Subject: Hard case for a 14 inch snare drum

Hello,

We sell to working drummers who load their own vans. They need a hard case for one shallow 14 inch snare drum: soft bags let the hoops and the snare lever get bent. We expect to sell 5,000 a year at a middle price. Cases for deeper 14 inch drums will follow, so please share what can be shared.

The drum's shell is 356 mm across and 102 mm deep. Allow 390 mm over the lugs, 132 mm over the hoops and 7.5 kg for the heaviest. The snare lever stands out another 15 mm at one place, over a width of 60 mm. The drum must be cushioned on every side.

The closed case has to go into the carton we already use, 508 x 457 x 203 mm inside. Empty, it should weigh no more than 3 kg.

It is carried upright in one hand, often gloved, and snatched up in a hurry. Leave at least 75 mm of width and 40 mm of depth for the fingers. It must stand by itself when put down, and several lying flat in a van must not slide off each other.

With the heaviest drum inside, it must stay shut through a knock of 15 g in any direction. Even so, finger and thumb must open it with a pinch of no more than 40 N. People pack up on dark stages, so the lid should fit one way only.

It will meet showers, wet pavements and frosty vans. It needn't be watertight, but splashes shouldn't reach the drum.

Regards,
Purchasing, drum accessories

**Design reasoning**

**What the drum and the van ask for**

- Room: 390 mm across, 132 mm deep, and a pocket for the lever.
- Lifting: drum and case weigh about 10.1 kg, or 99 N. For a snatch I take four times that, 400 N, in line with the handle.
- Staying shut: in a 15 g knock the drum and the 0.8 kg lid push outward with 8.3 × 9.81 × 15 = 1,220 N. A strap round the case holds the lid with two runs, so each takes 610 N. I design the buckle for 700 N once and 260 N lasting.

**A shape that stands up and still fits the carton**

1. *The outline is a D.* A round case rolls. A square one of the same width needs about 0.14 m² more shell, which at 3.2 mm adds 0.4 kg and takes the case just past 3 kg. So I run a circle of 223 mm radius out in two flanks to a flat side. The two lower corners reach about 28 mm beyond the lining's circle, and the lever goes into one of them.

2. *The case splits into a deep base and a shallow lid that lifts off.* A hinged lid with latches would send the closing force through rivets in a soft wall. Here one strap girds the whole case, and its pull passes through no rivet. Two rivets on the back only keep it in place.

3. *The lid's skirt slides over the base.* It is 60 mm deep and overlaps by 54 mm, which sheds splashes and takes sideways knocks. The base's rim goes in with 1.5 mm of play a side and seats in the lid's inside corner. The D lets the lid on one way only.

4. *The strap runs in channels 6 mm deep.* The lid's channel makes ridges inside, which nest in the base's wider channel. The base's rim is notched 64 × 6 mm at both places; otherwise it would land on the ridge before it seats.

**Shells that are light, tough and stackable**

5. *Both shells are polyethylene (LDPE), 3.2 mm thick.* It stays tough in frost. About 0.62 m² × 3.2 mm × 0.92 g/cm³ gives 1.8 kg. A 4 mm wall would add 0.46 kg and break the mass limit.

6. *They are rotationally moulded.* Injection tools of this size are too dear for 5,000 a year. Vacuum forming would stretch the base's sheet about 2.4 times, so a 3.2 mm average needs sheet of nearly 8 mm, with thin corners. Rotational moulding gives an even wall, and one mould makes lid and base rim to rim. It asks for draft (1°), rounded edges and no large plain flats.

7. *The flats carry the stacking relief.* A raised X, 8 mm high, stiffens the lid. It enters between pads 6 mm high on the next case's back, with about 2.5 mm of play. Two feet under the base come level with the lid's skirt, so the case stands on both.

**Foam where there is room for it**

8. *The lining is 10 mm polyurethane foam, but 4 mm over the ribs and ridge that the channels make inside.* The lining then runs flush. With 10 mm over the wall ribs, the room from crown to flat side would fall from 399 to 387 mm at the floor, too small for the drum. Over the lid's ridge it would leave 128.6 mm of depth, not 134.6.

**A handle that straddles the strap**

9. *A pressed steel plate bridges the channel and traps the two ends of a folding bail.* The ends are 44 mm apart, with the 38 mm strap between them. One rod right across would clear the taut strap by only about 0.2 mm, so a slack strap would chafe on it.

10. *The bail is 6.5 mm S355 rod.* If each end bears only at its tip, the top bend sees 200 N × 31.5 mm; over 27 mm³ that is 233 MPa, against a yield of 355 MPa.

11. *Four 5 mm rivets hold the plate, on 20 mm washers inside the wall.* Each takes 100 N; round the washer's edge that is 100 / (π × 20 × 3.2) = 0.5 MPa in the plastic.

12. *The pivot sits 95 mm behind the lid's face.* The plate then starts 3 mm behind the skirt. The drum's middle is about 15 mm nearer the lid, so the case hangs some 4° out of plumb. This stays open, as it leads rain under the skirt.

**A buckle for gloves and for knocks**

13. *A side-release buckle in acetal closes the strap.* Its plug has two spring prongs, 3.6 × 8 mm, whose shoulders hook into the socket's windows on a 15° slope, so that pull draws them deeper. With the strap slack, I estimate a pinch of 22 N in the middle of the windows: 22 × 28 / 17.3 = 36 MPa at the root.

14. *The plug is also the adjuster.* The loaded webbing pinches the tail against the end bar, and saw teeth 0.4 mm deep on both bars bite it.

15. *A pocket 78 mm wide in the lid leaves 15 mm for fingers on each side of the buckle.*

Buckle and handle don't depend on the drum's depth, so the deeper cases can share their tools.

**Making**

- Lid and base: moulded as one body, sawn apart; base notched and drilled in a jig.
- Foam: cut on steel-rule dies, so every piece is a flat outline in stock thickness.
- Plate: 2 mm S235, blanked, pressed, pierced after forming and powder coated.
- Bail: bent and coated with its legs spread, then pressed shut in the plate. The TPE grip is moulded over it before that.
- Buckle halves: injection moulded; the socket needs a side core for its mouth.
- Strap: polyester webbing, 38 × 1.5 mm, hot cut and sewn.
- Badge: die-cut polycarbonate film in a sunk oval seat.
- Bought: semi-tubular rivets, washers, thread, adhesive.

**Assembly**

1. Saw the moulding; notch and drill the base.
2. Sew the socket into the strap's short end, thread the plug, hem the tail.
3. Lay the strap round the base and rivet it to the back.
4. Seat the gripped bail in the plate, then rivet the plate over the strap with the bail raised.
5. Flame-treat the inside and glue in the floor pad, wall liners and strips, which cover the rivets.
6. Bond the lid pad's three pieces edge to edge. Flame-treat the lid where they and the badge go, and glue them in.
7. Fit the lid, close the buckle, pull the tail.

**Check against the brief**

- Drum room: met; 399 mm at the tightest place, 134.6 mm deep, lever in a lower corner.
- Carton: met; 446 × 447 × 182 mm with the handle folded and the tail laid flat, in 508 × 457 × 203 mm.
- Mass: met; about 2.63 kg of 3 kg.
- Hand room: met. The grip is 83 mm long with 49 mm clear over the plate. The legs lean in: at a depth of 40 mm their centres are 82.7 mm apart, and less 6.7 mm of rod that leaves 76 mm of width against 75, so the legs must close to within 1 mm. A bail 4 mm narrower would leave only 72 mm.
- Standing: met; the drum's middle is 80 mm behind the lid's face, and the case rests from 60 to about 150 mm. Lid one way only: met by the D.
- Sharing with deeper cases: met for handle and buckle. The lid's shape can be shared too, if its half of the mould comes apart from the base's.
- Snatch at 400 N: to be tested. Rod and washers have margin, but a pull past upright levers the bail against the plate's notches, and the plate against the soft shell.
- 15 g knock: to be tested. At 700 N I estimate about 50 MPa in the prongs against 65 MPa for acetal, with higher local peaks in the hooks' radii. The webbing's grip rests on an assumed friction, so it needs a slip test.
- Pinch: to be tested; estimated at 18 to 26 N along the window with the strap slack, which is light at one end. A taut strap draws the hooks deeper and adds to it: at 260 N, 130 × tan 15° × 19 / 28 = 24 N before friction. That makes 46 N in the middle, over the 40 N, so the slope must be eased or the strap's pull limited.
- Stacking: to be tested. A taut buckle stands 6 mm above the X and must be pressed into its pocket. With the webbing over the plug and the next case's strap that takes 9 mm, but the webbing under the plug leaves 6, so the pocket must be deeper.
- Cushioning: to be tested. The weak spot is the flat side, where the upright drum rests on 4 mm of foam; its squeeze at 15 g must be worked out. The rib behind it stands about 13 mm off the ground.
- Splashes and frost: to be tested; nothing seals, and the crown's channel needs a dam before the rim's notch.
- Price: not costed; tools and pieces must be priced at 5,000 a year.

Two more points stay open. The feet undercut the mould's draw by 6.8 mm: the moulder must confirm that the shell strips, or they need loose pieces. A lasting strap pull far above 260 N could dent the lid's edge, so the pull that a hand sets must be measured.

design.py (build123d, millimetres) builds the pieces and their assembly, and ends with product, the parts list, where each made piece names the folder of its shop programs. Its other words: bodies: what moves as one, the first standing still; joins: how the copies of a body hold; joints: a tree, each at 0 in the pose drawn; after: joints that move first; holds_by: the pair that keeps a setting, or hand, or load; flexible: thin and springy; stops: copies that meet at the end of a range; order: each copy with the way it comes from, and how far; show: about six seconds of the product at work; set: formed after fitting; comes_out: pulls right out; slack: loose by nature, but captive; bends: pressed aside as the other moves; in_place: wound, tied or threaded where it sits; limbs: a latch, tab or flap that bends as part of its piece; carries: the load of its use; yearly: how many are made in a year; spec: the ratings, loads, sizes and flows of such a product; turn: leaves its place by turning.

FILE: design.py
from functools import cache
from itertools import pairwise
from math import asin, cos, degrees, radians, sin, sqrt, tan

from build123d import *


# Shells: z runs from the middle of the rim to the closed end, y toward the crown
WALL = 3.2
DRAFT = 1
SLOPE = tan(radians(DRAFT))
LID_R, LID_FLAT, LID_DEPTH = 223, 219, 60  # at the rim
FLANK, CORNER_R, EDGE_R = 30, 20, 10  # the flanks lean in to the flat side
STEP, STEP_DRAFT, STEP_R, ROOT_R = 8, 15, 5, 3  # stacking relief
STEP_SET_BACK = 0.5  # the relief runs out just inside the wall
WAIST, ARM_KNEE, ARM_ANGLE = 46, 108, 48  # the raised X, at its foot
BAY_TIP, BAY_KNEE, BAY_HALF, BEND_R = 80, 152, 56, 18
CHANNEL_W, CHANNEL_D, CHANNEL_DRAFT = 41, 6, 20
CHANNEL_R, LIP_R, GROOVE_R = 8, 3.5, 1.5
POCKET_W, POCKET_FROM, POCKET_TO, POCKET_RAMP = 78, 90, 200, 20  # finger room round the buckle
BADGE_X, BADGE_L, BADGE_W, BADGE_T, BADGE_SINK, BADGE_RIM = 144, 84, 40, 0.5, 2, 2
LID_PLAY = 1.5
LID_SEAT_R = EDGE_R - WALL  # the base's rim seats in the lid's inside corner, on six lands round the case
RIM_Y = EDGE_R - sqrt(LID_SEAT_R**2 - (LID_SEAT_R - LID_PLAY) ** 2)
RIM_NOTCH_W, RIM_NOTCH_D, RIM_NOTCH_R = 64, 6, 3  # the rim stays clear of the lid's channel
BACK_Y, BACK_PAD_H = 161, 6
BASE_DEPTH = BACK_Y - RIM_Y
BASE_INSET = (LID_DEPTH - EDGE_R) * SLOPE + WALL + LID_PLAY
BASE_CHANNEL_W = 48  # the lid's channel nests in it
PAD_LAP, PAD_GAP = 6, 70  # the pads on the back take the strap, and the next case's X and buckle
FOOT_X, FOOT_Y, FOOT_W, FOOT_L, FOOT_R, FOOT_DRAFT = 70, 117, 36, 80, 10, 20
FAR = 260  # beyond the rim

# Lining: it takes a drum of 400 over its lugs and 134 over its hoops; on a deeper one the lid rides up
FOAM, FOAM_BEND_R, LINER_SET_DOWN, LINER_SEAM = 10, 15, 8, 0.4
THIN_FOAM = FOAM - CHANNEL_D  # over the ribs that the strap channels make inside, so that the lining runs flush
STRIP_W, LID_STRIP_L, PAD_CORNER = 60, 406, 2
LINER_INSET = BASE_INSET + WALL + LINER_SET_DOWN * SLOPE
LINER_H = BASE_DEPTH - WALL - FOAM - LINER_SET_DOWN
LID_PAD_INSET, FLOOR_PAD_INSET = 12, 18

# Handle: origin on the crown, under the pivot
PIVOT_Y = 95
CROWN_R = LID_R - BASE_INSET - (PIVOT_Y - RIM_Y) * SLOPE
PLATE_L, PLATE_W, PLATE_T, PLATE_CORNER, SCALLOP = 101, 64, 2, 10, 4
HUMP_L, HUMP_W, HUMP_H, HUMP_DRAFT, HUMP_R, FLANGE_R = 65, 5, 5.5, 18, 3, 4
WING_FROM, WING_TO, WING_REACH, WING_R, STOP_Y, NOTCH_TO = 23, 33, 7, 12, 3.3, 8
RELIEF_TO, RELIEF_R = 16, 4  # the notch ends in a round beyond the hump's foot
FLARE_W, FLARE_FROM, FLARE_RISE, FLARE_FLANK, FLARE_R = 44, 17, 12, 28, 8  # the front edge is turned up, clear of the strap
ROD, ROD_BEND_R = 6.5, 7.5
ROD_GAP, PIVOT_Z = 44, 1.5  # the rod's two ends turn under the hump, with the strap between them
BAIL_FOOT, BAIL_TOP, BAIL_H, BAIL_REST = 75, 107, 64, 3
GRIP_D, GRIP_L, GRIP_EDGE, GRIP_DISH = 17, 83, 2, 1
RIVET_X, RIVET_Y = 41, 23
RIVET_D, RIVET_HEAD, RIVET_K = 5, 9, 1.5
RIVET_SOLID, RIVET_BORE, RIVET_ROLL, RIVET_HOLE = 6, 3.5, 7.5, 5.2
WASHER_D, WASHER_T, WASHER_HOLE = 15, 1, 5.3  # one on the strap and one inside the shell
BACKING_D, BACKING_T, BACKING_SAG = 20, 1.2, 0.3  # under the handle, in the hollow of the crown
RIVET_GRIP = PLATE_T + WALL + BACKING_SAG + BACKING_T

# Buckle for 38 mm webbing: origin in the middle of the joint, y toward the socket
BUCKLE_Y, BUCKLE_Z = -8, 137  # from the middle of the lid's face
BUCKLE_W, BUCKLE_H, BUCKLE_TIP, BUCKLE_EDGE, BUCKLE_SEAM, SLOT_W = 48, 12, 10, 1, 0.5, 39.5
SOCKET_L, SOCKET_SLOT, WINDOW_FROM, WINDOW_L, WINDOW_D, WINDOW_R = 53, 41, 19, 18, 7, 4.5
MOUTH_W, MOUTH_H, SOCKET_DEEP, CORE_DRAFT, GUIDE_W, RIB_T = 44, 9, 39, 0.5, 5, 1.2
PLUG_L, PLUG_HEAD = 22, 3.5
PRONG_X, PRONG_T, PRONG_H, PRONG_TIP, PRONG_ROOT_R, PRONG_PINCH = 20.8, 3.6, 8, 2, 1.5, 6
NECK_T, NECK_L, NECK_R = 5.2, 10, 0.8  # each prong thickens toward its hook
PRONG_STOP, PRONG_STOP_L = 13.7, 22  # two ribs stop the prongs' necks soon after the hooks are free
CATCH, CATCH_PLAY, HOOK, HEAD_SWELL = 2.3, 0.3, 15, 0.2  # the pull draws the hooked shoulders deeper
POST_W, POST_L = 4, 30
LOOP_BAR_D, LOOP_BAR_Y = 8.5, 48  # the socket's round bar
CORE_W, CORE_L, CORE_PITCH, CORE_COUNT = 1.5, 7, 9, 5  # the thick bars and the prongs' heads are cored out
# The plug's bars, each as the centres (y, z) of its two rounded edges. The loaded webbing
# climbs round the end bar's heel to the middle bar, and so pinches the tail there
MIDDLE_BAR, MIDDLE_BAR_T = ((-11.2, 0.6), (-8.8, 2.9)), 6
END_BAR, END_BAR_T = ((-17.3, -2.7), (-19.6, 1)), 4.4
# Saw teeth on the heel and on the middle bar's crest bite the webbing against its pull, and draw with the mould
TOOTH_D, TOOTH_FROM, TOOTH_PITCH, TOOTH_COUNT = 0.4, 25, 30, 3  # depth, then degrees round the edge

# Webbing: origin in the middle of the lid's face
STRAP_W, STRAP_T, LAYER_GAP = 38, 1.5, 0.1
LAYER = STRAP_T + LAYER_GAP
STRAP_RIVET_Z = 60  # the strap girds the whole case; two rivets on the back only keep it there
RAMP_Y, RAMP_DIP, RAMP_R = 83, 1.2, 6  # it runs under the rounded root of the plate's flare
LOOP_L, TAIL_KNEE, TAIL_KNEE_R, TAIL_END, HEM = 13, (-10, 90), 60, (-28, 25), 23
LOOP_SLACK = 1.2  # the socket swings freely in its sewn loop
STITCH_W, STITCH_L, THREAD = 30, 12, 0.5

LID_AT = Plane((0, LID_DEPTH, LID_FLAT), (1, 0, 0), (0, -1, 0)).location
BASE_AT = Plane((0, RIM_Y, LID_FLAT), (-1, 0, 0), (0, 1, 0)).location
FACE_AT = Pos(0, 0, LID_FLAT)
BUCKLE_AT = FACE_AT * Pos(0, BUCKLE_Y, BUCKLE_Z) * Rot(X=90)
PLATE_AT = FACE_AT * Pos(0, PIVOT_Y, CROWN_R) * Rot(X=-DRAFT)
BAIL_AT = PLATE_AT * Pos(0, 0, PIVOT_Z) * Rot(X=BAIL_REST)


def floor_z(side, y, inset=BASE_INSET, rim=RIM_Y):
    """Height of the channel's floor on the crown (side 1) or the flat side (-1), from the middle of the case."""
    return side * ((LID_R if side > 0 else LID_FLAT) - inset - CHANNEL_D - abs(y - rim) * SLOPE)


# Rivet places on the outside of the base, z outward
PLATE_HOLES = [Pos(0, y, -CROWN_R) * Rot(Y=degrees(asin(x / CROWN_R))) * Pos(0, 0, CROWN_R) for x in (-RIVET_X, RIVET_X) for y in (-RIVET_Y, RIVET_Y)]
HANDLE_HOLES = [PLATE_AT * hole for hole in PLATE_HOLES]
STRAP_HOLES = [BASE_AT * Pos(0, side * STRAP_RIVET_Z, BASE_DEPTH) for side in (1, -1)]


def corner_x(r, flat):
    """Where a flank that is tangent to radius r meets the flat side."""
    return (r - flat * sin(radians(FLANK))) / cos(radians(FLANK))


def outline(inset):
    """The D: a circle that runs out in two flanks to the flat side."""
    r, flat = LID_R - inset, LID_FLAT - inset
    c, s = cos(radians(FLANK)), sin(radians(FLANK))
    corner = corner_x(r, flat)
    with BuildSketch() as d:
        with BuildLine():
            ThreePointArc((r * c, -r * s), (0, r), (-r * c, -r * s))
            Polyline((-r * c, -r * s), (-corner, -flat), (corner, -flat), (r * c, -r * s))
        make_face()
        fillet(d.vertices().group_by(Axis.Y)[0], max(CORNER_R - inset, FOAM / 2))
    return d.sketch


def cross(knee):
    """The stacking X; its arms rise as far as the knee and then run level."""
    top = WAIST + knee * tan(radians(ARM_ANGLE))
    with BuildSketch() as x:
        Polygon((0, 0), (BAY_TIP, 0), (BAY_KNEE, BAY_HALF), (FAR, BAY_HALF), (FAR, top), (knee, top), (0, WAIST), align=None)
        mirror(about=Plane.XZ)
        mirror(about=Plane.YZ)
        fillet(x.vertices().filter_by_position(Axis.X, -BAY_KNEE, BAY_KNEE), BEND_R)
    return x.sketch


def creases(part, above=0.1):
    """The sharp edges of a part that lie above a height."""
    sides = {}
    for face in part.faces():
        for edge in face.edges():
            sides.setdefault(edge, []).append(face)
    return [e for e, f in sides.items() if (e @ 0.5).Z > above and f[0].normal_at(e @ 0.5).get_angle(f[-1].normal_at(e @ 0.5)) > 3]


def tub(inset, depth):
    with BuildPart() as body:
        extrude(outline(inset), depth, taper=DRAFT)
        fillet(body.edges().group_by(Axis.Z)[-1], EDGE_R)
    return body.part


def embossed_tub(inset, depth, plan, step):
    """A tub with the plan raised on its closed end."""
    foot = depth - EDGE_R - 2
    with BuildPart() as relief:
        extrude(Pos(0, 0, foot) * plan, 3 * STEP, dir=(0, 0, 1), taper=STEP_DRAFT)
        add(tub(inset + STEP_SET_BACK, depth + step), mode=Mode.INTERSECT)
        fillet(creases(relief.part, foot + 0.1), STEP_R)
    with BuildPart() as body:
        add([tub(inset, depth), relief.part])
        fillet(creases(body.part), ROOT_R)
    return body.part


def channel(inset, width, floor):
    """The room that the strap channel takes from crown, flat side and closed end."""
    top, bottom = LID_R - inset - CHANNEL_D, inset + CHANNEL_D - LID_FLAT
    rise = 2 * EDGE_R
    flare = rise * tan(radians(CHANNEL_DRAFT))
    with BuildPart() as spool:
        with BuildSketch(Plane.YZ.offset(-width / 2 - flare)) as side:
            Polygon((bottom - rise * SLOPE, -rise), (top + rise * SLOPE, -rise), (top - floor * SLOPE, floor), (bottom + floor * SLOPE, floor), align=None)
            fillet(side.vertices().group_by(Axis.Y)[-1], CHANNEL_R)
            offset(amount=rise, kind=Kind.INTERSECTION)
        extrude(amount=flare, taper=90 - CHANNEL_DRAFT)
        extrude(spool.faces().sort_by(Axis.X)[-1], width / 2)
        mirror(about=Plane.YZ)
    with BuildPart() as room:
        Box(width + 2 * flare - 1, 2 * FAR, 2 * FAR)
        add(spool.part, mode=Mode.SUBTRACT)
    return room.part


def groove_edges(part, width, floor):
    return [e for e in creases(part) if abs(abs((e @ 0.5).X) - width / 2) < 0.01 or abs((e @ 0.5).Z - floor) < 0.01]


def pocket_plan():
    neck, side = CHANNEL_W / 2, POCKET_W / 2
    with BuildSketch() as pocket:
        Polygon((0, POCKET_FROM - 4), (neck, POCKET_FROM - 4), (neck, POCKET_FROM), (side, POCKET_FROM + POCKET_RAMP),
                (side, POCKET_TO - POCKET_RAMP), (neck, POCKET_TO), (neck, POCKET_TO + 4), (0, POCKET_TO + 4), align=None)
        mirror(about=Plane.YZ)
        fillet(pocket.vertices().filter_by_position(Axis.Y, POCKET_FROM, POCKET_TO), CHANNEL_R)
    return pocket.sketch


@cache
def lid_body():
    floor = LID_DEPTH - CHANNEL_D
    raised = embossed_tub(0, LID_DEPTH, cross(ARM_KNEE), STEP)
    groove = channel(0, CHANNEL_W, floor)
    with BuildPart() as lid:
        add(raised)
        add(groove, mode=Mode.SUBTRACT)
        extrude(Pos(0, 0, floor) * pocket_plan(), CHANNEL_D + 1, dir=(0, 0, 1), taper=-CHANNEL_DRAFT, mode=Mode.SUBTRACT)
        fillet(groove_edges(lid.part, CHANNEL_W, floor), GROOVE_R)
        fillet(creases(lid.part), LIP_R)
    return lid.part


def badge_seat(grow, z):
    with BuildPart() as seat:
        with BuildSketch(Plane.XY.offset(z - BADGE_SINK)), Locations((BADGE_X, 0)):
            Ellipse(BADGE_L / 2 + grow + 0.5, BADGE_W / 2 + grow + 0.5)
        with BuildSketch(Plane.XY.offset(z)), Locations((BADGE_X, 0)):
            Ellipse(BADGE_L / 2 + grow + BADGE_RIM, BADGE_W / 2 + grow + BADGE_RIM)
        loft()
    return seat.part


def make_lid():
    with BuildPart() as lid:
        add(lid_body())
        offset(amount=-WALL, openings=lid.faces().sort_by(Axis.Z)[0])
        add(badge_seat(WALL / 2, LID_DEPTH - WALL))
        add(badge_seat(0, LID_DEPTH), mode=Mode.SUBTRACT)
    return lid.part


@cache
def base_body():
    with BuildSketch() as pads:
        Rectangle(2 * FAR - 20, 2 * FAR - 20)
        add(offset(cross(BAY_KNEE + PAD_GAP / 2), -PAD_LAP, mode=Mode.PRIVATE), mode=Mode.SUBTRACT)
        Rectangle(PAD_GAP, 2 * FAR, mode=Mode.SUBTRACT)
        fillet([v for v in pads.vertices() if abs(v.X) < PAD_GAP and abs(v.Y) < LID_R], BEND_R * 2 / 3)
    raised = embossed_tub(BASE_INSET, BASE_DEPTH, pads.sketch, BACK_PAD_H)
    groove = channel(BASE_INSET, BASE_CHANNEL_W, LID_R)
    with BuildPart() as base:
        add(raised)
        add(groove, mode=Mode.SUBTRACT)
        fillet(groove_edges(base.part, BASE_CHANNEL_W, FAR), GROOVE_R)
        fillet(creases(base.part), LIP_R)
        with BuildSketch(Plane.XZ.offset(LID_FLAT)), Locations((FOOT_X, FOOT_Y - RIM_Y), (-FOOT_X, FOOT_Y - RIM_Y)):
            RectangleRounded(FOOT_W, FOOT_L, FOOT_R)
        extrude(amount=-2 * BASE_INSET, taper=-FOOT_DRAFT)
        fillet(creases(base.part), STEP_R)
    return base.part


def make_base():
    with BuildPart() as base:
        add(base_body())
        offset(amount=-WALL, openings=base.faces().sort_by(Axis.Z)[0])
        with BuildSketch(Plane.XZ):
            RectangleRounded(RIM_NOTCH_W, 2 * RIM_NOTCH_D, RIM_NOTCH_R)
        extrude(amount=FAR, both=True, mode=Mode.SUBTRACT)
        with Locations([BASE_AT.inverse() * hole for hole in HANDLE_HOLES + STRAP_HOLES]):
            Cylinder(RIVET_HOLE / 2, 3 * WALL, mode=Mode.SUBTRACT)
    return base.part


def run(a, b):
    """The straight of a band from one turn to the next. A turn is (centre, radius): to the left if positive, an end if 0."""
    (p, r), (q, s) = (Vector(a[0]), a[1]), (Vector(b[0]), b[1])
    left = (q - p).normalized().rotate(Axis.Z, 90 - degrees(asin((s - r) / (q - p).length)))
    return p - left * r, q - left * s


def band(turns, thickness):
    """The section of a band that is laid round the turns."""
    runs = [run(a, b) for a, b in pairwise(turns)]
    with BuildSketch() as section:
        with BuildLine():
            for (a, b), (c, _) in pairwise(runs):
                Line(a, b)
                TangentArc(b, c, tangent=b - a)
            Line(*runs[-1])
        trace(line_width=thickness)
    return section.sketch


def liner_turns():
    """Half of the wall, from the rib in the flat side to the one in the crown."""
    r, flat = LID_R - LINER_INSET - FOAM / 2, LID_FLAT - LINER_INSET - FOAM / 2
    end, bend = STRIP_W / 2 + LINER_SEAM, FOAM_BEND_R
    return [((end, -flat), 0), ((corner_x(r - bend, flat - bend), bend - flat), bend), ((0, 0), r), ((end + 1, sqrt(r**2 - end**2)), 0)]


def make_wall_liner():
    # The foam is drawn upright and the floor pad flat; glued in, they follow the draft and the relief
    with BuildPart() as liner:
        extrude(band(liner_turns(), FOAM), LINER_H, dir=(0, 0, 1))
    return liner.part


def make_wall_liner_strip():
    with BuildPart() as pad:
        with BuildSketch():
            RectangleRounded(STRIP_W, LINER_H, PAD_CORNER)
        extrude(amount=THIN_FOAM)
    return pad.part


def strip_at(side):
    y = RIM_Y + LINER_SET_DOWN + LINER_H / 2
    return FACE_AT * Pos(0, y, floor_z(side, y) - side * WALL) * Rot(X=90 + side * (90 - DRAFT))


def make_floor_pad():
    with BuildPart() as pad:
        with BuildSketch():
            add(outline(FLOOR_PAD_INSET))
        extrude(amount=FOAM)
    return pad.part


def ridge_plan(length):
    """What the channel and the buckle pocket take of the lid's inside."""
    with BuildSketch() as plan:
        add(pocket_plan())
        offset(amount=CHANNEL_D + 1)
        RectangleRounded(STRIP_W, length, PAD_CORNER)
        Rectangle(FAR, length, mode=Mode.INTERSECT)
    return plan.sketch


def make_lid_pad():
    with BuildPart() as pad:
        with BuildSketch():
            add(outline(LID_PAD_INSET))
            split(bisect_by=Plane.YZ)
            add(ridge_plan(2 * FAR), mode=Mode.SUBTRACT)
        extrude(amount=FOAM / 2, both=True)
    return pad.part


def make_lid_pad_strip():
    with BuildPart() as pad:
        extrude(ridge_plan(LID_STRIP_L), THIN_FOAM, dir=(0, 0, 1))
    return pad.part


def make_badge():
    with BuildPart() as badge:
        with BuildSketch():
            Ellipse(BADGE_L / 2, BADGE_W / 2)
        extrude(amount=BADGE_T)
    return badge.part


def plate_form(length, width):
    """What the handle plate lies on: the crown's curve, a hump for the bail that widens into two wings, and the flare."""
    with BuildPart() as form:
        with Locations((0, 0, -CROWN_R)):
            Cylinder(CROWN_R, width, rotation=(90, 0, 0))
        with BuildSketch(Plane.XY.offset(HUMP_H)) as plan:
            y = HUMP_W / 2
            Polygon((0, y), (0, -y), (WING_FROM, -y), (WING_TO, -y - WING_REACH), (length, -y - WING_REACH), (length, y), align=None)
            mirror(about=Plane.YZ)
            fillet(plan.vertices().filter_by_position(Axis.X, -WING_TO, WING_TO), WING_R)
        extrude(amount=-3 * HUMP_H, taper=-HUMP_DRAFT)
        with BuildSketch(Plane((0, -FLARE_FROM, 0), (1, 0, 0), (0, -1, tan(radians(FLARE_RISE))))) as flare:
            Trapezoid(FLARE_W + 4 * HUMP_H / tan(radians(FLARE_FLANK)), 2 * HUMP_H, FLARE_FLANK, align=(Align.CENTER, Align.MAX))
            fillet(flare.vertices().group_by(Axis.Y)[-1], FLARE_R)
        extrude(amount=width / 2, both=True)
        Box(length, width, 6 * HUMP_H, mode=Mode.INTERSECT)
        for above, radius in ((HUMP_H - 1, HUMP_R), (-FAR, FLANGE_R)):
            fillet([e for e in creases(form.part, above) if abs((e @ 0.5).X) < length / 2 - 1 and abs((e @ 0.5).Y) < width / 2 - 1], radius)
    return form.part


def plate_plan():
    x, y = PLATE_L / 2, PLATE_W / 2
    with BuildSketch() as notches:  # the front edge of each stops the bail upright
        Polygon((HUMP_L / 2, -STOP_Y), (x + 1, -STOP_Y), (x + 1, NOTCH_TO), (HUMP_L / 2, RELIEF_TO), align=None)
        fillet(notches.vertices().group_by(Axis.X)[0], RELIEF_R)
        mirror(about=Plane.YZ)
    with BuildSketch() as plan:
        with BuildLine():
            FilletPolyline((WING_TO, -y), (x, -y), (x, y), (WING_TO, y), radius=PLATE_CORNER)
            Spline((WING_TO, y), (0, y - SCALLOP), (-WING_TO, y), tangents=((-1, 0), (-1, 0)))
            Spline((WING_TO, -y), (0, SCALLOP - y), (-WING_TO, -y), tangents=((-1, 0), (-1, 0)))
            FilletPolyline((-WING_TO, -y), (-x, -y), (-x, y), (-WING_TO, y), radius=PLATE_CORNER)
        make_face()
        add(notches.sketch, mode=Mode.SUBTRACT)
    return plan.sketch


def make_handle_plate():
    form = plate_form(PLATE_L + 10, PLATE_W + 10)
    with BuildPart() as plate:
        add(form)
        offset(amount=PLATE_T)
        add(form, mode=Mode.SUBTRACT)
        extrude(plate_plan(), 2 * HUMP_H, both=True, mode=Mode.INTERSECT)
        with Locations(PLATE_HOLES):
            Cylinder(RIVET_HOLE / 2, 4 * PLATE_T, mode=Mode.SUBTRACT)
    return plate.part


BAIL_POINTS = [(ROD_GAP / 2, 0), (BAIL_FOOT / 2, 0), (BAIL_TOP / 2, BAIL_H), (-BAIL_TOP / 2, BAIL_H), (-BAIL_FOOT / 2, 0), (-ROD_GAP / 2, 0)]


def make_bail(points=BAIL_POINTS):
    with BuildPart() as bail:
        with BuildLine():
            path = FilletPolyline(*points, radius=ROD_BEND_R)
        with BuildSketch(Plane(path @ 0, z_dir=path % 0)):
            Circle(ROD / 2)
        sweep()
    return bail.part


def make_grip():
    with BuildPart() as grip:
        with BuildSketch() as section:
            x, r = GRIP_L / 2, ROD / 2
            Polygon((0, r), (x - GRIP_DISH, r), (x, r + GRIP_DISH), (x, GRIP_D / 2), (0, GRIP_D / 2), align=None)
            mirror(about=Plane.YZ)
            fillet(section.vertices().group_by(Axis.Y)[-1], GRIP_EDGE)
        revolve(axis=Axis.X)
    return grip.part


def make_rivet():
    """As set: the oval head under z = 0, the tubular end rolled over."""
    r, bore, roll = RIVET_D / 2, RIVET_BORE / 2, RIVET_ROLL / 2
    with BuildPart() as rivet:
        with BuildSketch(Plane.XZ):
            with BuildLine():
                TangentArc((0, -RIVET_K), (RIVET_HEAD / 2, -RIVET_K / 4), tangent=(1, 0))
                Polyline((RIVET_HEAD / 2, -RIVET_K / 4), (RIVET_HEAD / 2, 0), (r, 0), (r, RIVET_GRIP), (roll, RIVET_GRIP))
                TangentArc((roll, RIVET_GRIP), (bore, RIVET_GRIP), tangent=(0, 1))
                Polyline((bore, RIVET_GRIP), (0, RIVET_SOLID), (0, -RIVET_K))
            make_face()
        revolve(axis=Axis.Z)
    return rivet.part


def make_washer(diameter=WASHER_D, thickness=WASHER_T):
    with BuildPart() as washer:
        with BuildSketch():
            Circle(diameter / 2)
            Circle(WASHER_HOLE / 2, mode=Mode.SUBTRACT)
        extrude(amount=thickness)
    return washer.part


def make_backing_washer():
    return make_washer(BACKING_D, BACKING_T)

def drafted(plan, half, taper):
    """The plan raised to both sides of the mould's parting, with draft."""
    with BuildPart() as solid:
        extrude(plan, half, dir=(0, 0, 1), taper=taper)
        mirror(about=Plane.XY)
    return solid.part

def buckle_frame(length, slot):
    """The outside of a buckle half, from the joint along y: it thins and forks toward its strap."""
    with BuildPart() as frame:
        with BuildSketch(Plane.YZ) as side:
            Polygon((0, 0), (length, 0), (length, BUCKLE_TIP / 2), (length - BUCKLE_H, BUCKLE_H / 2), (0, BUCKLE_H / 2), align=None)
            mirror(about=Plane.XZ)
            fillet(side.vertices().group_by(Axis.X)[-1], BUCKLE_TIP / 3)
        extrude(amount=BUCKLE_W, both=True)
        with BuildSketch():
            Rectangle(BUCKLE_W, length + 1, align=(Align.CENTER, Align.MIN))
        extrude(amount=BUCKLE_H, both=True, taper=DRAFT, mode=Mode.INTERSECT)
        fillet([e for e in creases(frame.part, -FAR) if abs((e @ 0.5).X) > SLOT_W / 2 and (e @ 0.5).Y > 1], BUCKLE_EDGE)
        with BuildSketch(Plane.YZ), GridLocations(0, BUCKLE_H, 1, 2):
            Circle(BUCKLE_SEAM)
        extrude(amount=BUCKLE_W, both=True, mode=Mode.SUBTRACT)
        with BuildSketch(), Locations((0, length)):
            RectangleRounded(SLOT_W, 2 * (length - slot), BUCKLE_EDGE)
        extrude(amount=BUCKLE_H, both=True, taper=-DRAFT, mode=Mode.SUBTRACT)
    return frame.part


def strap_bar(centres, thickness, side):
    """A bar of the adjuster; its upper edge is toothed in front (side 1) or behind (-1)."""
    r, pitch = thickness / 2, side * TOOTH_PITCH
    tip = Vector(r, 0).rotate(Axis.Z, pitch)
    with BuildPart() as bar:
        with BuildSketch(Plane.YZ):
            SlotArc(Edge.make_line(*centres), thickness)
            with Locations(max(centres)), PolarLocations(0, TOOTH_COUNT, side * TOOTH_FROM, TOOTH_COUNT * pitch):
                Polygon((r - TOOTH_D, 0), (thickness, 0), 2 * tip, tip, align=None, mode=Mode.SUBTRACT)
        extrude(amount=SLOT_W / 2 + 0.5, both=True)
    return bar.part


def middle(bar):
    return [(a + b) / 2 for a, b in zip(*bar)]


def bar_core(y, z):
    """A row of pockets from behind, as far as the middle of a bar."""
    with BuildPart() as core:
        with BuildSketch(Plane.XY.offset(z)), Locations((0, y)), GridLocations(CORE_PITCH, 0, CORE_COUNT, 1):
            SlotOverall(CORE_L, CORE_W)
        extrude(amount=-BUCKLE_H, taper=-CORE_DRAFT)
    return core.part


def socket_room():
    """Three ways in the socket: the post runs between two ribs, with a prong on each side."""
    with BuildPart() as room:
        with BuildSketch(Plane.XZ.offset(1)):
            Rectangle(MOUTH_W, MOUTH_H)
            with GridLocations(GUIDE_W + RIB_T, 0, 2, 1):
                Rectangle(RIB_T, MOUTH_H, mode=Mode.SUBTRACT)
        extrude(amount=-SOCKET_DEEP - 1, taper=CORE_DRAFT)
        with BuildSketch(Plane.XZ.offset(-SOCKET_DEEP)), GridLocations(2 * PRONG_STOP - RIB_T, 0, 2, 1):
            Rectangle(RIB_T, MOUTH_H)
        extrude(amount=PRONG_STOP_L, taper=CORE_DRAFT, mode=Mode.SUBTRACT)
    return room.part


def ledge(x):
    """The edge of a window that a prong's shoulder hooks over."""
    return x, WINDOW_FROM - (x - MOUTH_W / 2) * tan(radians(HOOK))


def make_buckle_socket():
    floor, back = BUCKLE_W / 2 - WINDOW_D, WINDOW_FROM + WINDOW_L
    with BuildSketch() as windows:
        Polygon(ledge(floor), ledge(BUCKLE_W), (BUCKLE_W, back), (floor, back), align=None)
        fillet(windows.vertices().group_by(Axis.X)[0], WINDOW_R)
        mirror(about=Plane.YZ)
    with BuildPart() as socket:
        add(buckle_frame(SOCKET_L, SOCKET_SLOT))
        with Locations((0, LOOP_BAR_Y)):
            Cylinder(LOOP_BAR_D / 2, SLOT_W + 1, rotation=(0, 90, 0))
        add([socket_room(), bar_core(LOOP_BAR_Y, 0), drafted(windows.sketch, BUCKLE_H, -DRAFT)], mode=Mode.SUBTRACT)
    return socket.part


def make_buckle_plug():
    inner, tip = PRONG_X - PRONG_T, SOCKET_DEEP - 1
    barb = (PRONG_X + CATCH, ledge(PRONG_X + CATCH)[1] + CATCH_PLAY)
    neck = barb[1] + CATCH * tan(radians(HOOK))
    with BuildSketch() as fork:
        with BuildLine():  # a spring prong: its shoulder catches in the window, its curved head leads in
            root = FilletPolyline((inner, neck - NECK_L), (inner, 0), (inner - 2 * PRONG_ROOT_R, 0), radius=PRONG_ROOT_R)
            Polyline(root @ 1, (inner, -1), (PRONG_X, -1), (PRONG_X + 1.5 * PRONG_ROOT_R, 0))
            FilletPolyline((PRONG_X + 1.5 * PRONG_ROOT_R, 0), (PRONG_X, 0), (PRONG_X, neck - NECK_L), radius=PRONG_ROOT_R)
            FilletPolyline((PRONG_X, neck - NECK_L), (PRONG_X, neck), barb, radius=NECK_R)
            TangentArc(barb, (PRONG_X, tip), tangent=(HEAD_SWELL, 1))
            Line((PRONG_X, tip), (PRONG_X - PRONG_TIP, tip))
            Spline(root @ 0, (PRONG_X - NECK_T, neck), (PRONG_X - PRONG_TIP, neck + NECK_L), (PRONG_X - PRONG_TIP, tip), tangents=((0, 1), (0, 1)))
        make_face()
        mirror(about=Plane.YZ)
        SlotArc(Edge.make_line((0, -1), (0, POST_L - POST_W / 2)), POST_W)
    with BuildSketch() as eyes:
        SlotArc(Edge.make_line((inner + 1.8, neck + 3), (inner + 3.5, neck + 7)), CORE_W)
        mirror(about=Plane.YZ)
    with BuildPart() as plug:
        add(buckle_frame(PLUG_L, PLUG_HEAD), rotation=(0, 0, 180))
        add([strap_bar(MIDDLE_BAR, MIDDLE_BAR_T, 1), strap_bar(END_BAR, END_BAR_T, -1), drafted(fork.sketch, PRONG_H / 2, DRAFT)])
        add([bar_core(*middle(MIDDLE_BAR)), drafted(eyes.sketch, PRONG_H, -CORE_DRAFT)], mode=Mode.SUBTRACT)
    return plug.part


def bar_turn(centre, way, across):
    return (BUCKLE_Y - centre[1], BUCKLE_Z + centre[0]), way * (across + LAYER) / 2


def channel_turns(side):
    """Round the base's back edge, along its channel, up onto the lid and round the lid's edge, as (y, z)."""
    lift, back, corner = side * LAYER / 2, BACK_Y - LIP_R, CHANNEL_D + CHANNEL_R
    under_plate = ((RAMP_Y, CROWN_R - RAMP_DIP + RAMP_R), -RAMP_R - lift)
    return [((back, floor_z(side, back) - side * LIP_R), side * LIP_R + lift), *([under_plate] if side > 0 else []),
            ((LID_DEPTH, floor_z(side, LID_DEPTH, 0, LID_DEPTH) + lift - side * RAMP_R), side * RAMP_R),
            ((corner, floor_z(side, corner, 0, LID_DEPTH) - side * CHANNEL_R), side * CHANNEL_R + lift)]


def beside(straight, back, left):
    """The point that lies back from the end of a straight, and to its left."""
    way = (straight[1] - straight[0]).normalized()
    return straight[1] - way * back + way.rotate(Axis.Z, 90) * left


def short_end_turns():
    """The end goes round the socket's bar, and back under itself to the lid's edge."""
    *lead, (corner, r) = channel_turns(1)
    over, bar = (corner, r + LAYER), bar_turn((LOOP_BAR_Y, 0), 1, LOOP_BAR_D + LOOP_SLACK)
    neck = beside(run(over, bar), LOOP_L, LAYER + RAMP_R)
    return [*lead, over, bar, (neck, -RAMP_R), (corner, -r), ((corner[0] + STRAP_T, corner[1] + r), 0)]


def long_end_turns():
    """The end goes round the plug's middle bar, is pinched under the end bar, and hangs as a hemmed tail."""
    knee, fold = ((TAIL_KNEE[0] - TAIL_KNEE_R, TAIL_KNEE[1]), -TAIL_KNEE_R), (TAIL_END, 1.5 * STRAP_T)
    tail = run(knee, fold)  # the hem is a rounded fold, not pressed flat
    hem = [fold, (beside(tail, HEM - STITCH_L - 3, LAYER + RAMP_R), -RAMP_R), (beside(tail, HEM, LAYER), 0)]
    back, front = (bar_turn(centre, 1, MIDDLE_BAR_T) for centre in MIDDLE_BAR)
    adjuster = [bar_turn(END_BAR[0], 1, END_BAR_T + 2 * LAYER), back, front, back, bar_turn(END_BAR[0], -1, END_BAR_T)]
    return [*channel_turns(-1), *adjuster, knee, *hem]


def strap_turns():
    """One length, from the socket's loop over the crown, down the back and under the flat side to the tail."""
    return [(centre, -radius) for centre, radius in reversed(short_end_turns())] + long_end_turns()


def make_strap():
    with BuildPart() as webbing:
        extrude(Plane.YZ * band(strap_turns(), STRAP_T), STRAP_W / 2, both=True)
        with Locations([FACE_AT.inverse() * hole for hole in STRAP_HOLES]):
            Cylinder(RIVET_HOLE / 2, 4 * STRAP_T, mode=Mode.SUBTRACT)
    return webbing.part


def make_stitching():
    # A box with a cross, drawn on the face of the webbing; the thread passes through both layers
    with BuildPart() as seam:
        with BuildSketch():
            Rectangle(STITCH_W, STITCH_L)
            Rectangle(STITCH_W - 2 * THREAD, STITCH_L - 2 * THREAD, mode=Mode.SUBTRACT)
            for way in (1, -1):
                SlotCenterPoint((0, 0), (STITCH_W / 2 - THREAD, way * (STITCH_L / 2 - THREAD)), THREAD)
        extrude(amount=THREAD / 2, both=True)
    return seam.part


def stitch_at(straight, back):
    at, way = beside(straight, back + STITCH_L / 2, -STRAP_T / 2), straight[1] - straight[0]
    return FACE_AT * Plane((0, at.X, at.Y), (1, 0, 0), (0, way.Y, -way.X)).location


if __name__ == "__main__":
    liner, rivet, stitching = make_wall_liner(), make_rivet(), make_stitching()
    washer, backing_washer, strip, lid_pad = make_washer(), make_backing_washer(), make_wall_liner_strip(), make_lid_pad()
    under, inside = Pos(0, 0, PLATE_T - RIVET_GRIP), Pos(0, 0, -WALL - WASHER_T)
    assembly = Compound(children=[
        BASE_AT * make_base(),  # Base-1
        BASE_AT * Pos(0, 0, BASE_DEPTH - WALL - FOAM) * make_floor_pad(),  # Floor pad-1
        BASE_AT * Pos(0, 0, LINER_SET_DOWN) * liner,  # Wall liner-1
        BASE_AT * Pos(0, 0, LINER_SET_DOWN + LINER_H) * Rot(Y=180) * liner,  # Wall liner-2
        *[strip_at(side) * strip for side in (1, -1)],  # Wall liner strip
        LID_AT * make_lid(),  # Lid-1
        *[LID_AT * Pos(0, 0, LID_DEPTH - WALL - FOAM / 2) * Rot(Y=turn) * lid_pad for turn in (0, 180)],  # Lid pad
        LID_AT * Pos(0, 0, LID_DEPTH - WALL - FOAM) * make_lid_pad_strip(),  # Lid pad strip-1
        LID_AT * Pos(BADGE_X, 0, LID_DEPTH - BADGE_SINK) * make_badge(),  # Badge-1
        PLATE_AT * make_handle_plate(),  # Handle plate-1
        BAIL_AT * make_bail(),  # Bail-1
        BAIL_AT * Pos(0, BAIL_H) * make_grip(),  # Grip-1
        FACE_AT * make_strap(),  # Strap-1
        BUCKLE_AT * make_buckle_socket(),  # Buckle socket-1
        BUCKLE_AT * make_buckle_plug(),  # Buckle plug-1
        stitch_at(run(*short_end_turns()[3:5]), LOOP_L + 1) * stitching,  # Stitching-1
        stitch_at(run(*long_end_turns()[-4:-2]), HEM - STITCH_L - 1) * stitching,  # Stitching-2
        *[hole * under * rivet for hole in HANDLE_HOLES],  # Rivet
        *[hole * inside * rivet for hole in STRAP_HOLES],  # Rivet
        *[hole * under * backing_washer for hole in HANDLE_HOLES],  # Backing washer
        *[hole * inside * washer for hole in STRAP_HOLES],  # Washer
        *[hole * Pos(0, 0, STRAP_T) * washer for hole in STRAP_HOLES],  # Washer
    ])


def point(place, *at):
    return list((place * Pos(*at)).position)


def copies(name, first, last):
    return [f"{name}-{n}" for n in range(first, last + 1)]


PULL_OUT = WINDOW_FROM + WINDOW_L + 1
PINCHED = {"left prong": PRONG_PINCH, "right prong": PRONG_PINCH}
SHORT_ROOT = Vector(LID_DEPTH, LID_R - CHANNEL_D + LAYER / 2)  # (y, z) about which each end of the strap is laid aside
LONG_BEND = 22  # degrees round the lid's lower edge
LONG_ROOT = Vector(channel_turns(-1)[-1][0]) + Vector(0, -CHANNEL_R - LAYER / 2).rotate(Axis.Z, -LONG_BEND)
LOOP = Vector(BUCKLE_Y, BUCKLE_Z + LOOP_BAR_Y)
SHORT_SWING, LONG_SWING, SOCKET_SWING, PLUG_TILT, RELEASE = 75, 81, [-90, 60], [-38, 8], 30
LID_OFF, LID_ASIDE = 65, 90 - FLANK
UNSTRAPPED = {"short end": SHORT_SWING, "long end": LONG_SWING}


def unbuckling(lift):
    """As the short end lifts, the socket turns in its loop and the long end leans, so that the halves part in line."""
    bar = SHORT_ROOT + (LOOP - SHORT_ROOT).rotate(Axis.Z, -lift)
    a, b = run((LONG_ROOT, BUCKLE_Y - LONG_ROOT.X), (bar, 0))
    lean = (b - a).get_angle(Vector(0, 1))
    return {"short end": lift, "socket": round(lift + lean, 2), "long end": round(lean, 2)}


BASE_PADS = ["Floor pad-1", *copies("Wall liner", 1, 2), *copies("Wall liner strip", 1, 2)]
LID_PADS = copies("Lid pad", 1, 2)
RIVETED = list(zip(copies("Rivet", 1, 6), ["Handle plate-1"] * 4 + copies("Washer", 3, 4), HANDLE_HOLES + STRAP_HOLES))
RIVET_STEPS = [{"put": [rivet], "from": list(-Plane(hole).z_dir), "travel": 20} for rivet, _, hole in RIVETED]

product = {
    "name": "Snare drum case",
    "yearly": 5000,
    "pieces": {
        "Base": {"folder": "base", "material": "LDPE", "finish": "#303236 plastic"},
        "Lid": {"folder": "lid", "material": "LDPE", "finish": "#303236 plastic"},
        "Floor pad": {"folder": "floor_pad", "material": "foam", "finish": "black foam"},
        "Wall liner": {"folder": "wall_liner", "material": "foam", "finish": "black foam"},
        "Wall liner strip": {"folder": "wall_liner_strip", "material": "foam", "finish": "black foam"},
        "Lid pad": {"folder": "lid_pad", "material": "foam", "finish": "black foam"},
        "Lid pad strip": {"folder": "lid_pad_strip", "material": "foam", "finish": "black foam"},
        "Badge": {"folder": "badge", "material": "PC", "finish": "#7c2434 plastic"},
        "Handle plate": {"folder": "handle_plate", "material": "mild steel S235", "finish": "black paint"},
        # The bail is bent with its legs spread, and pressed shut in the plate
        "Bail": {"folder": "bail", "material": "structural steel S355", "finish": "black paint", "set": True},
        "Grip": {"folder": "grip", "material": "TPE", "finish": "black rubber"},
        # The fabric is woven polyester webbing
        "Strap": {"folder": "strap", "material": "fabric", "finish": "#8d8a98 fabric", "flexible": True},
        "Buckle socket": {"folder": "buckle_socket", "material": "acetal (POM)", "finish": "black plastic"},
        "Buckle plug": {"folder": "buckle_plug", "material": "acetal (POM)", "finish": "black plastic"},
        "Stitching": {"bought": "bonded polyester thread, Tex 90", "material": "fabric", "finish": "#a09daa fabric", "grams": 0.1},
        "Rivet": {"bought": "semi-tubular rivet 5 x 10, oval head, steel, grips 7.0", "material": "zinc steel", "finish": "blackened steel", "grams": 1.7, "set": True},
        "Backing washer": {"bought": "large or penny washer M5, 20 x 1.2, zinc steel", "material": "mild steel", "finish": "zinc steel", "grams": 2.75},
        "Washer": {"bought": "large or penny washer ISO7093 M5, 15 x 1, zinc steel", "material": "mild steel", "finish": "zinc steel", "grams": 1.2},
    },
    "bodies": {
        "base": [],
        "lid": ["Lid-1", *LID_PADS, "Lid pad strip-1", "Badge-1"],
        "handle": ["Bail-1", "Grip-1"],
        "socket": ["Buckle socket-1"],
        "plug": ["Buckle plug-1"],
    },
    "joins": [
        # The glue is a pressure-sensitive adhesive for polyolefins, on flame-treated faces
        *[[pad, "Base-1", "glue"] for pad in BASE_PADS],
        *[[pad, "Lid-1", "glue"] for pad in (*LID_PADS, "Badge-1")],
        *[["Lid pad strip-1", pad, "glue"] for pad in LID_PADS],  # the three are bonded edge to edge, and go in as one pad
        ["Grip-1", "Bail-1", "overmould"],
        *[[rivet, under, "stake"] for rivet, under, _ in RIVETED],
        ["Stitching-1", "Strap-1", "sew"], ["Stitching-2", "Strap-1", "sew"],
    ],
    "bends": [["Strap-1", "Lid-1"], ["long end", "Lid-1"]],
    "limbs": [
        {"name": "short end", "of": "Strap-1", "box": [[-STRAP_W, -FAR, BUCKLE_Z + WINDOW_L], [STRAP_W, SHORT_ROOT.X, FAR]], "with": ["Stitching-1"],
         "at": point(FACE_AT, 0, SHORT_ROOT.X, SHORT_ROOT.Y), "axis": [-1, 0, 0], "range": [0, SHORT_SWING], "after": {"long end": LONG_SWING}},
        {"name": "long end", "of": "Strap-1", "box": [[-STRAP_W, -FAR, -FAR], [STRAP_W, LONG_ROOT.X, BUCKLE_Z]], "with": ["Stitching-2"],
         "at": point(FACE_AT, 0, LONG_ROOT.X, LONG_ROOT.Y), "axis": [1, 0, 0], "range": [0, LONG_SWING], "after": {"short end": SHORT_SWING}},
        *[{"name": name, "of": "Buckle plug-1", "box": [[x - WINDOW_D, PRONG_ROOT_R, -BUCKLE_H], [x + WINDOW_D, SOCKET_DEEP, BUCKLE_H]],
           "at": point(BUCKLE_AT, x, PRONG_ROOT_R, 0), "axis": [0, -side, 0], "range": [0, PRONG_PINCH]}
          for name, side in (("left prong", -1), ("right prong", 1)) for x in [side * (PRONG_X - PRONG_T / 2)]],
    ],
    "joints": [
        {"name": "handle", "type": "hinge", "on": "base", "moves": "handle", "at": point(BAIL_AT, 0, 0, 0), "axis": [1, 0, 0], "range": [0, 90 - BAIL_REST], "holds_by": "hand"},
        {"name": "socket", "type": "hinge", "on": "short end", "moves": "socket", "at": point(FACE_AT, 0, LOOP.X, LOOP.Y), "axis": [1, 0, 0],
         "range": SOCKET_SWING, "after": UNSTRAPPED, "slack": True},
        # Pulling the tail tightens the strap; tilting the plug lifts the pinch and lets it out
        {"name": "plug", "type": "hinge", "on": "long end", "moves": "plug", "at": point(BUCKLE_AT, 0, *middle(MIDDLE_BAR)), "axis": [1, 0, 0],
         "range": PLUG_TILT, "after": UNSTRAPPED, "holds_by": "hand"},
        # The buckled strap keeps the lid on. It has no pivot: it is lifted off, and the turn only lays it aside
        {"name": "lid", "type": "turn-slide", "on": "base", "moves": "lid", "at": [corner_x(LID_R - CORNER_R, LID_FLAT - CORNER_R), 0, CORNER_R], "axis": [0, -1, 0], "about": [0, 1, 0],
         "range": {"slide": [0, LID_OFF], "turn": [0, LID_ASIDE]}, "after": {**UNSTRAPPED, "lid.slide": LID_OFF}, "comes_out": True, "holds_by": "hand"},
    ],
    "stops": [
        {"joint": "handle", "at": 0, "between": ["Grip-1", "Base-1"]},
        {"joint": "handle", "at": 90 - BAIL_REST, "between": ["Bail-1", "Handle plate-1"]},
        {"joint": "lid.slide", "at": 0, "between": ["Lid-1", "Base-1"]},
        *[{"joint": prong, "at": PRONG_PINCH, "between": [prong, "Buckle socket-1"]} for prong in PINCHED],
    ],
    "order": [
        {"put": ["Base-1"]},
        {"put": ["Strap-1"], "in_place": "wound"},
        {"put": copies("Washer", 1, 2), "from": [0, -1, 0], "travel": 20},
        {"put": copies("Washer", 3, 4), "from": [0, 1, 0], "travel": 20},
        *RIVET_STEPS[4:],
        {"group": "bail", "steps": [{"put": ["Bail-1"]}, {"put": ["Grip-1"], "from": [0, 0, 1], "travel": 20}]},
        {"group": "handle", "steps": [{"put": ["Handle plate-1"]}, {"put": ["@bail"], "path": [[0, 5.5, 0.3], [0, 0, 30]]}]},
        {"put": ["@handle"], "from": [0, 0, 1], "travel": 30},
        {"put": copies("Backing washer", 1, 4), "from": [0, 0, -1], "travel": 20},
        *RIVET_STEPS[:4],  # set with the bail raised
        *[{"put": [pad], "from": [0, -1, 0], "travel": BASE_DEPTH} for pad in BASE_PADS],
        {"group": "pad", "steps": [{"put": ["Lid pad strip-1"]}, *[{"put": [pad], "from": [0, -1, 0], "travel": 20} for pad in LID_PADS]]},
        {"group": "lid", "steps": [{"put": ["Lid-1"]}, {"put": ["@pad"], "from": [0, 1, 0], "travel": 70}, {"put": ["Badge-1"], "from": [0, -1, 0], "travel": 20}]},
        {"put": ["@lid"], "from": [0, -1, 0], "travel": 70},
        # The buckle halves are threaded and sewn to the strap before it is riveted on,
        # and hang aside until the lid is on; here they come last, as they are clicked shut
        {"put": ["Buckle socket-1"], "from": [0, -1, 0], "travel": 30},
        {"put": ["Buckle plug-1"], "from": [0, 0, -1], "travel": PULL_OUT},
        {"put": ["Stitching-1", "Stitching-2"], "in_place": "threaded"},
    ],
    "show": [
        {"move": {"handle": 90 - BAIL_REST}, "seconds": 0.8},
        {"move": {"handle": 0}, "seconds": 0.6},
        {"move": PINCHED, "seconds": 0.4},
        *[{"move": unbuckling(lift), "seconds": 0.2, "steady": True} for lift in range(6, RELEASE + 1, 6)],
        {"move": {**UNSTRAPPED, "socket": 0, "left prong": 0, "right prong": 0}, "seconds": 1.4},
        {"move": {"lid.slide": LID_OFF}, "seconds": 0.9},
        {"move": {"lid.turn": LID_ASIDE}, "seconds": 1.3},
    ],
    "carries": [{"on": ["Wall liner-1", "Wall liner-2"], "newtons": 75}],  # the heaviest drum
    "spec": {"size": [446, None, 447], "grams": 2630, "loads": [
        # Four times the full case, in line with the bail
        {"on": "Grip-1", "newtons": 400, "way": list(Plane(BAIL_AT).y_dir), "at": point(BAIL_AT, 0, BAIL_H, 0)},
        # The pull that the buckle must hold once; its steady rating is 260 N
        {"on": "Buckle plug-1", "newtons": 700, "way": [0, 0, -1], "at": point(BUCKLE_AT, 0, *middle(MIDDLE_BAR))},
    ]},
}
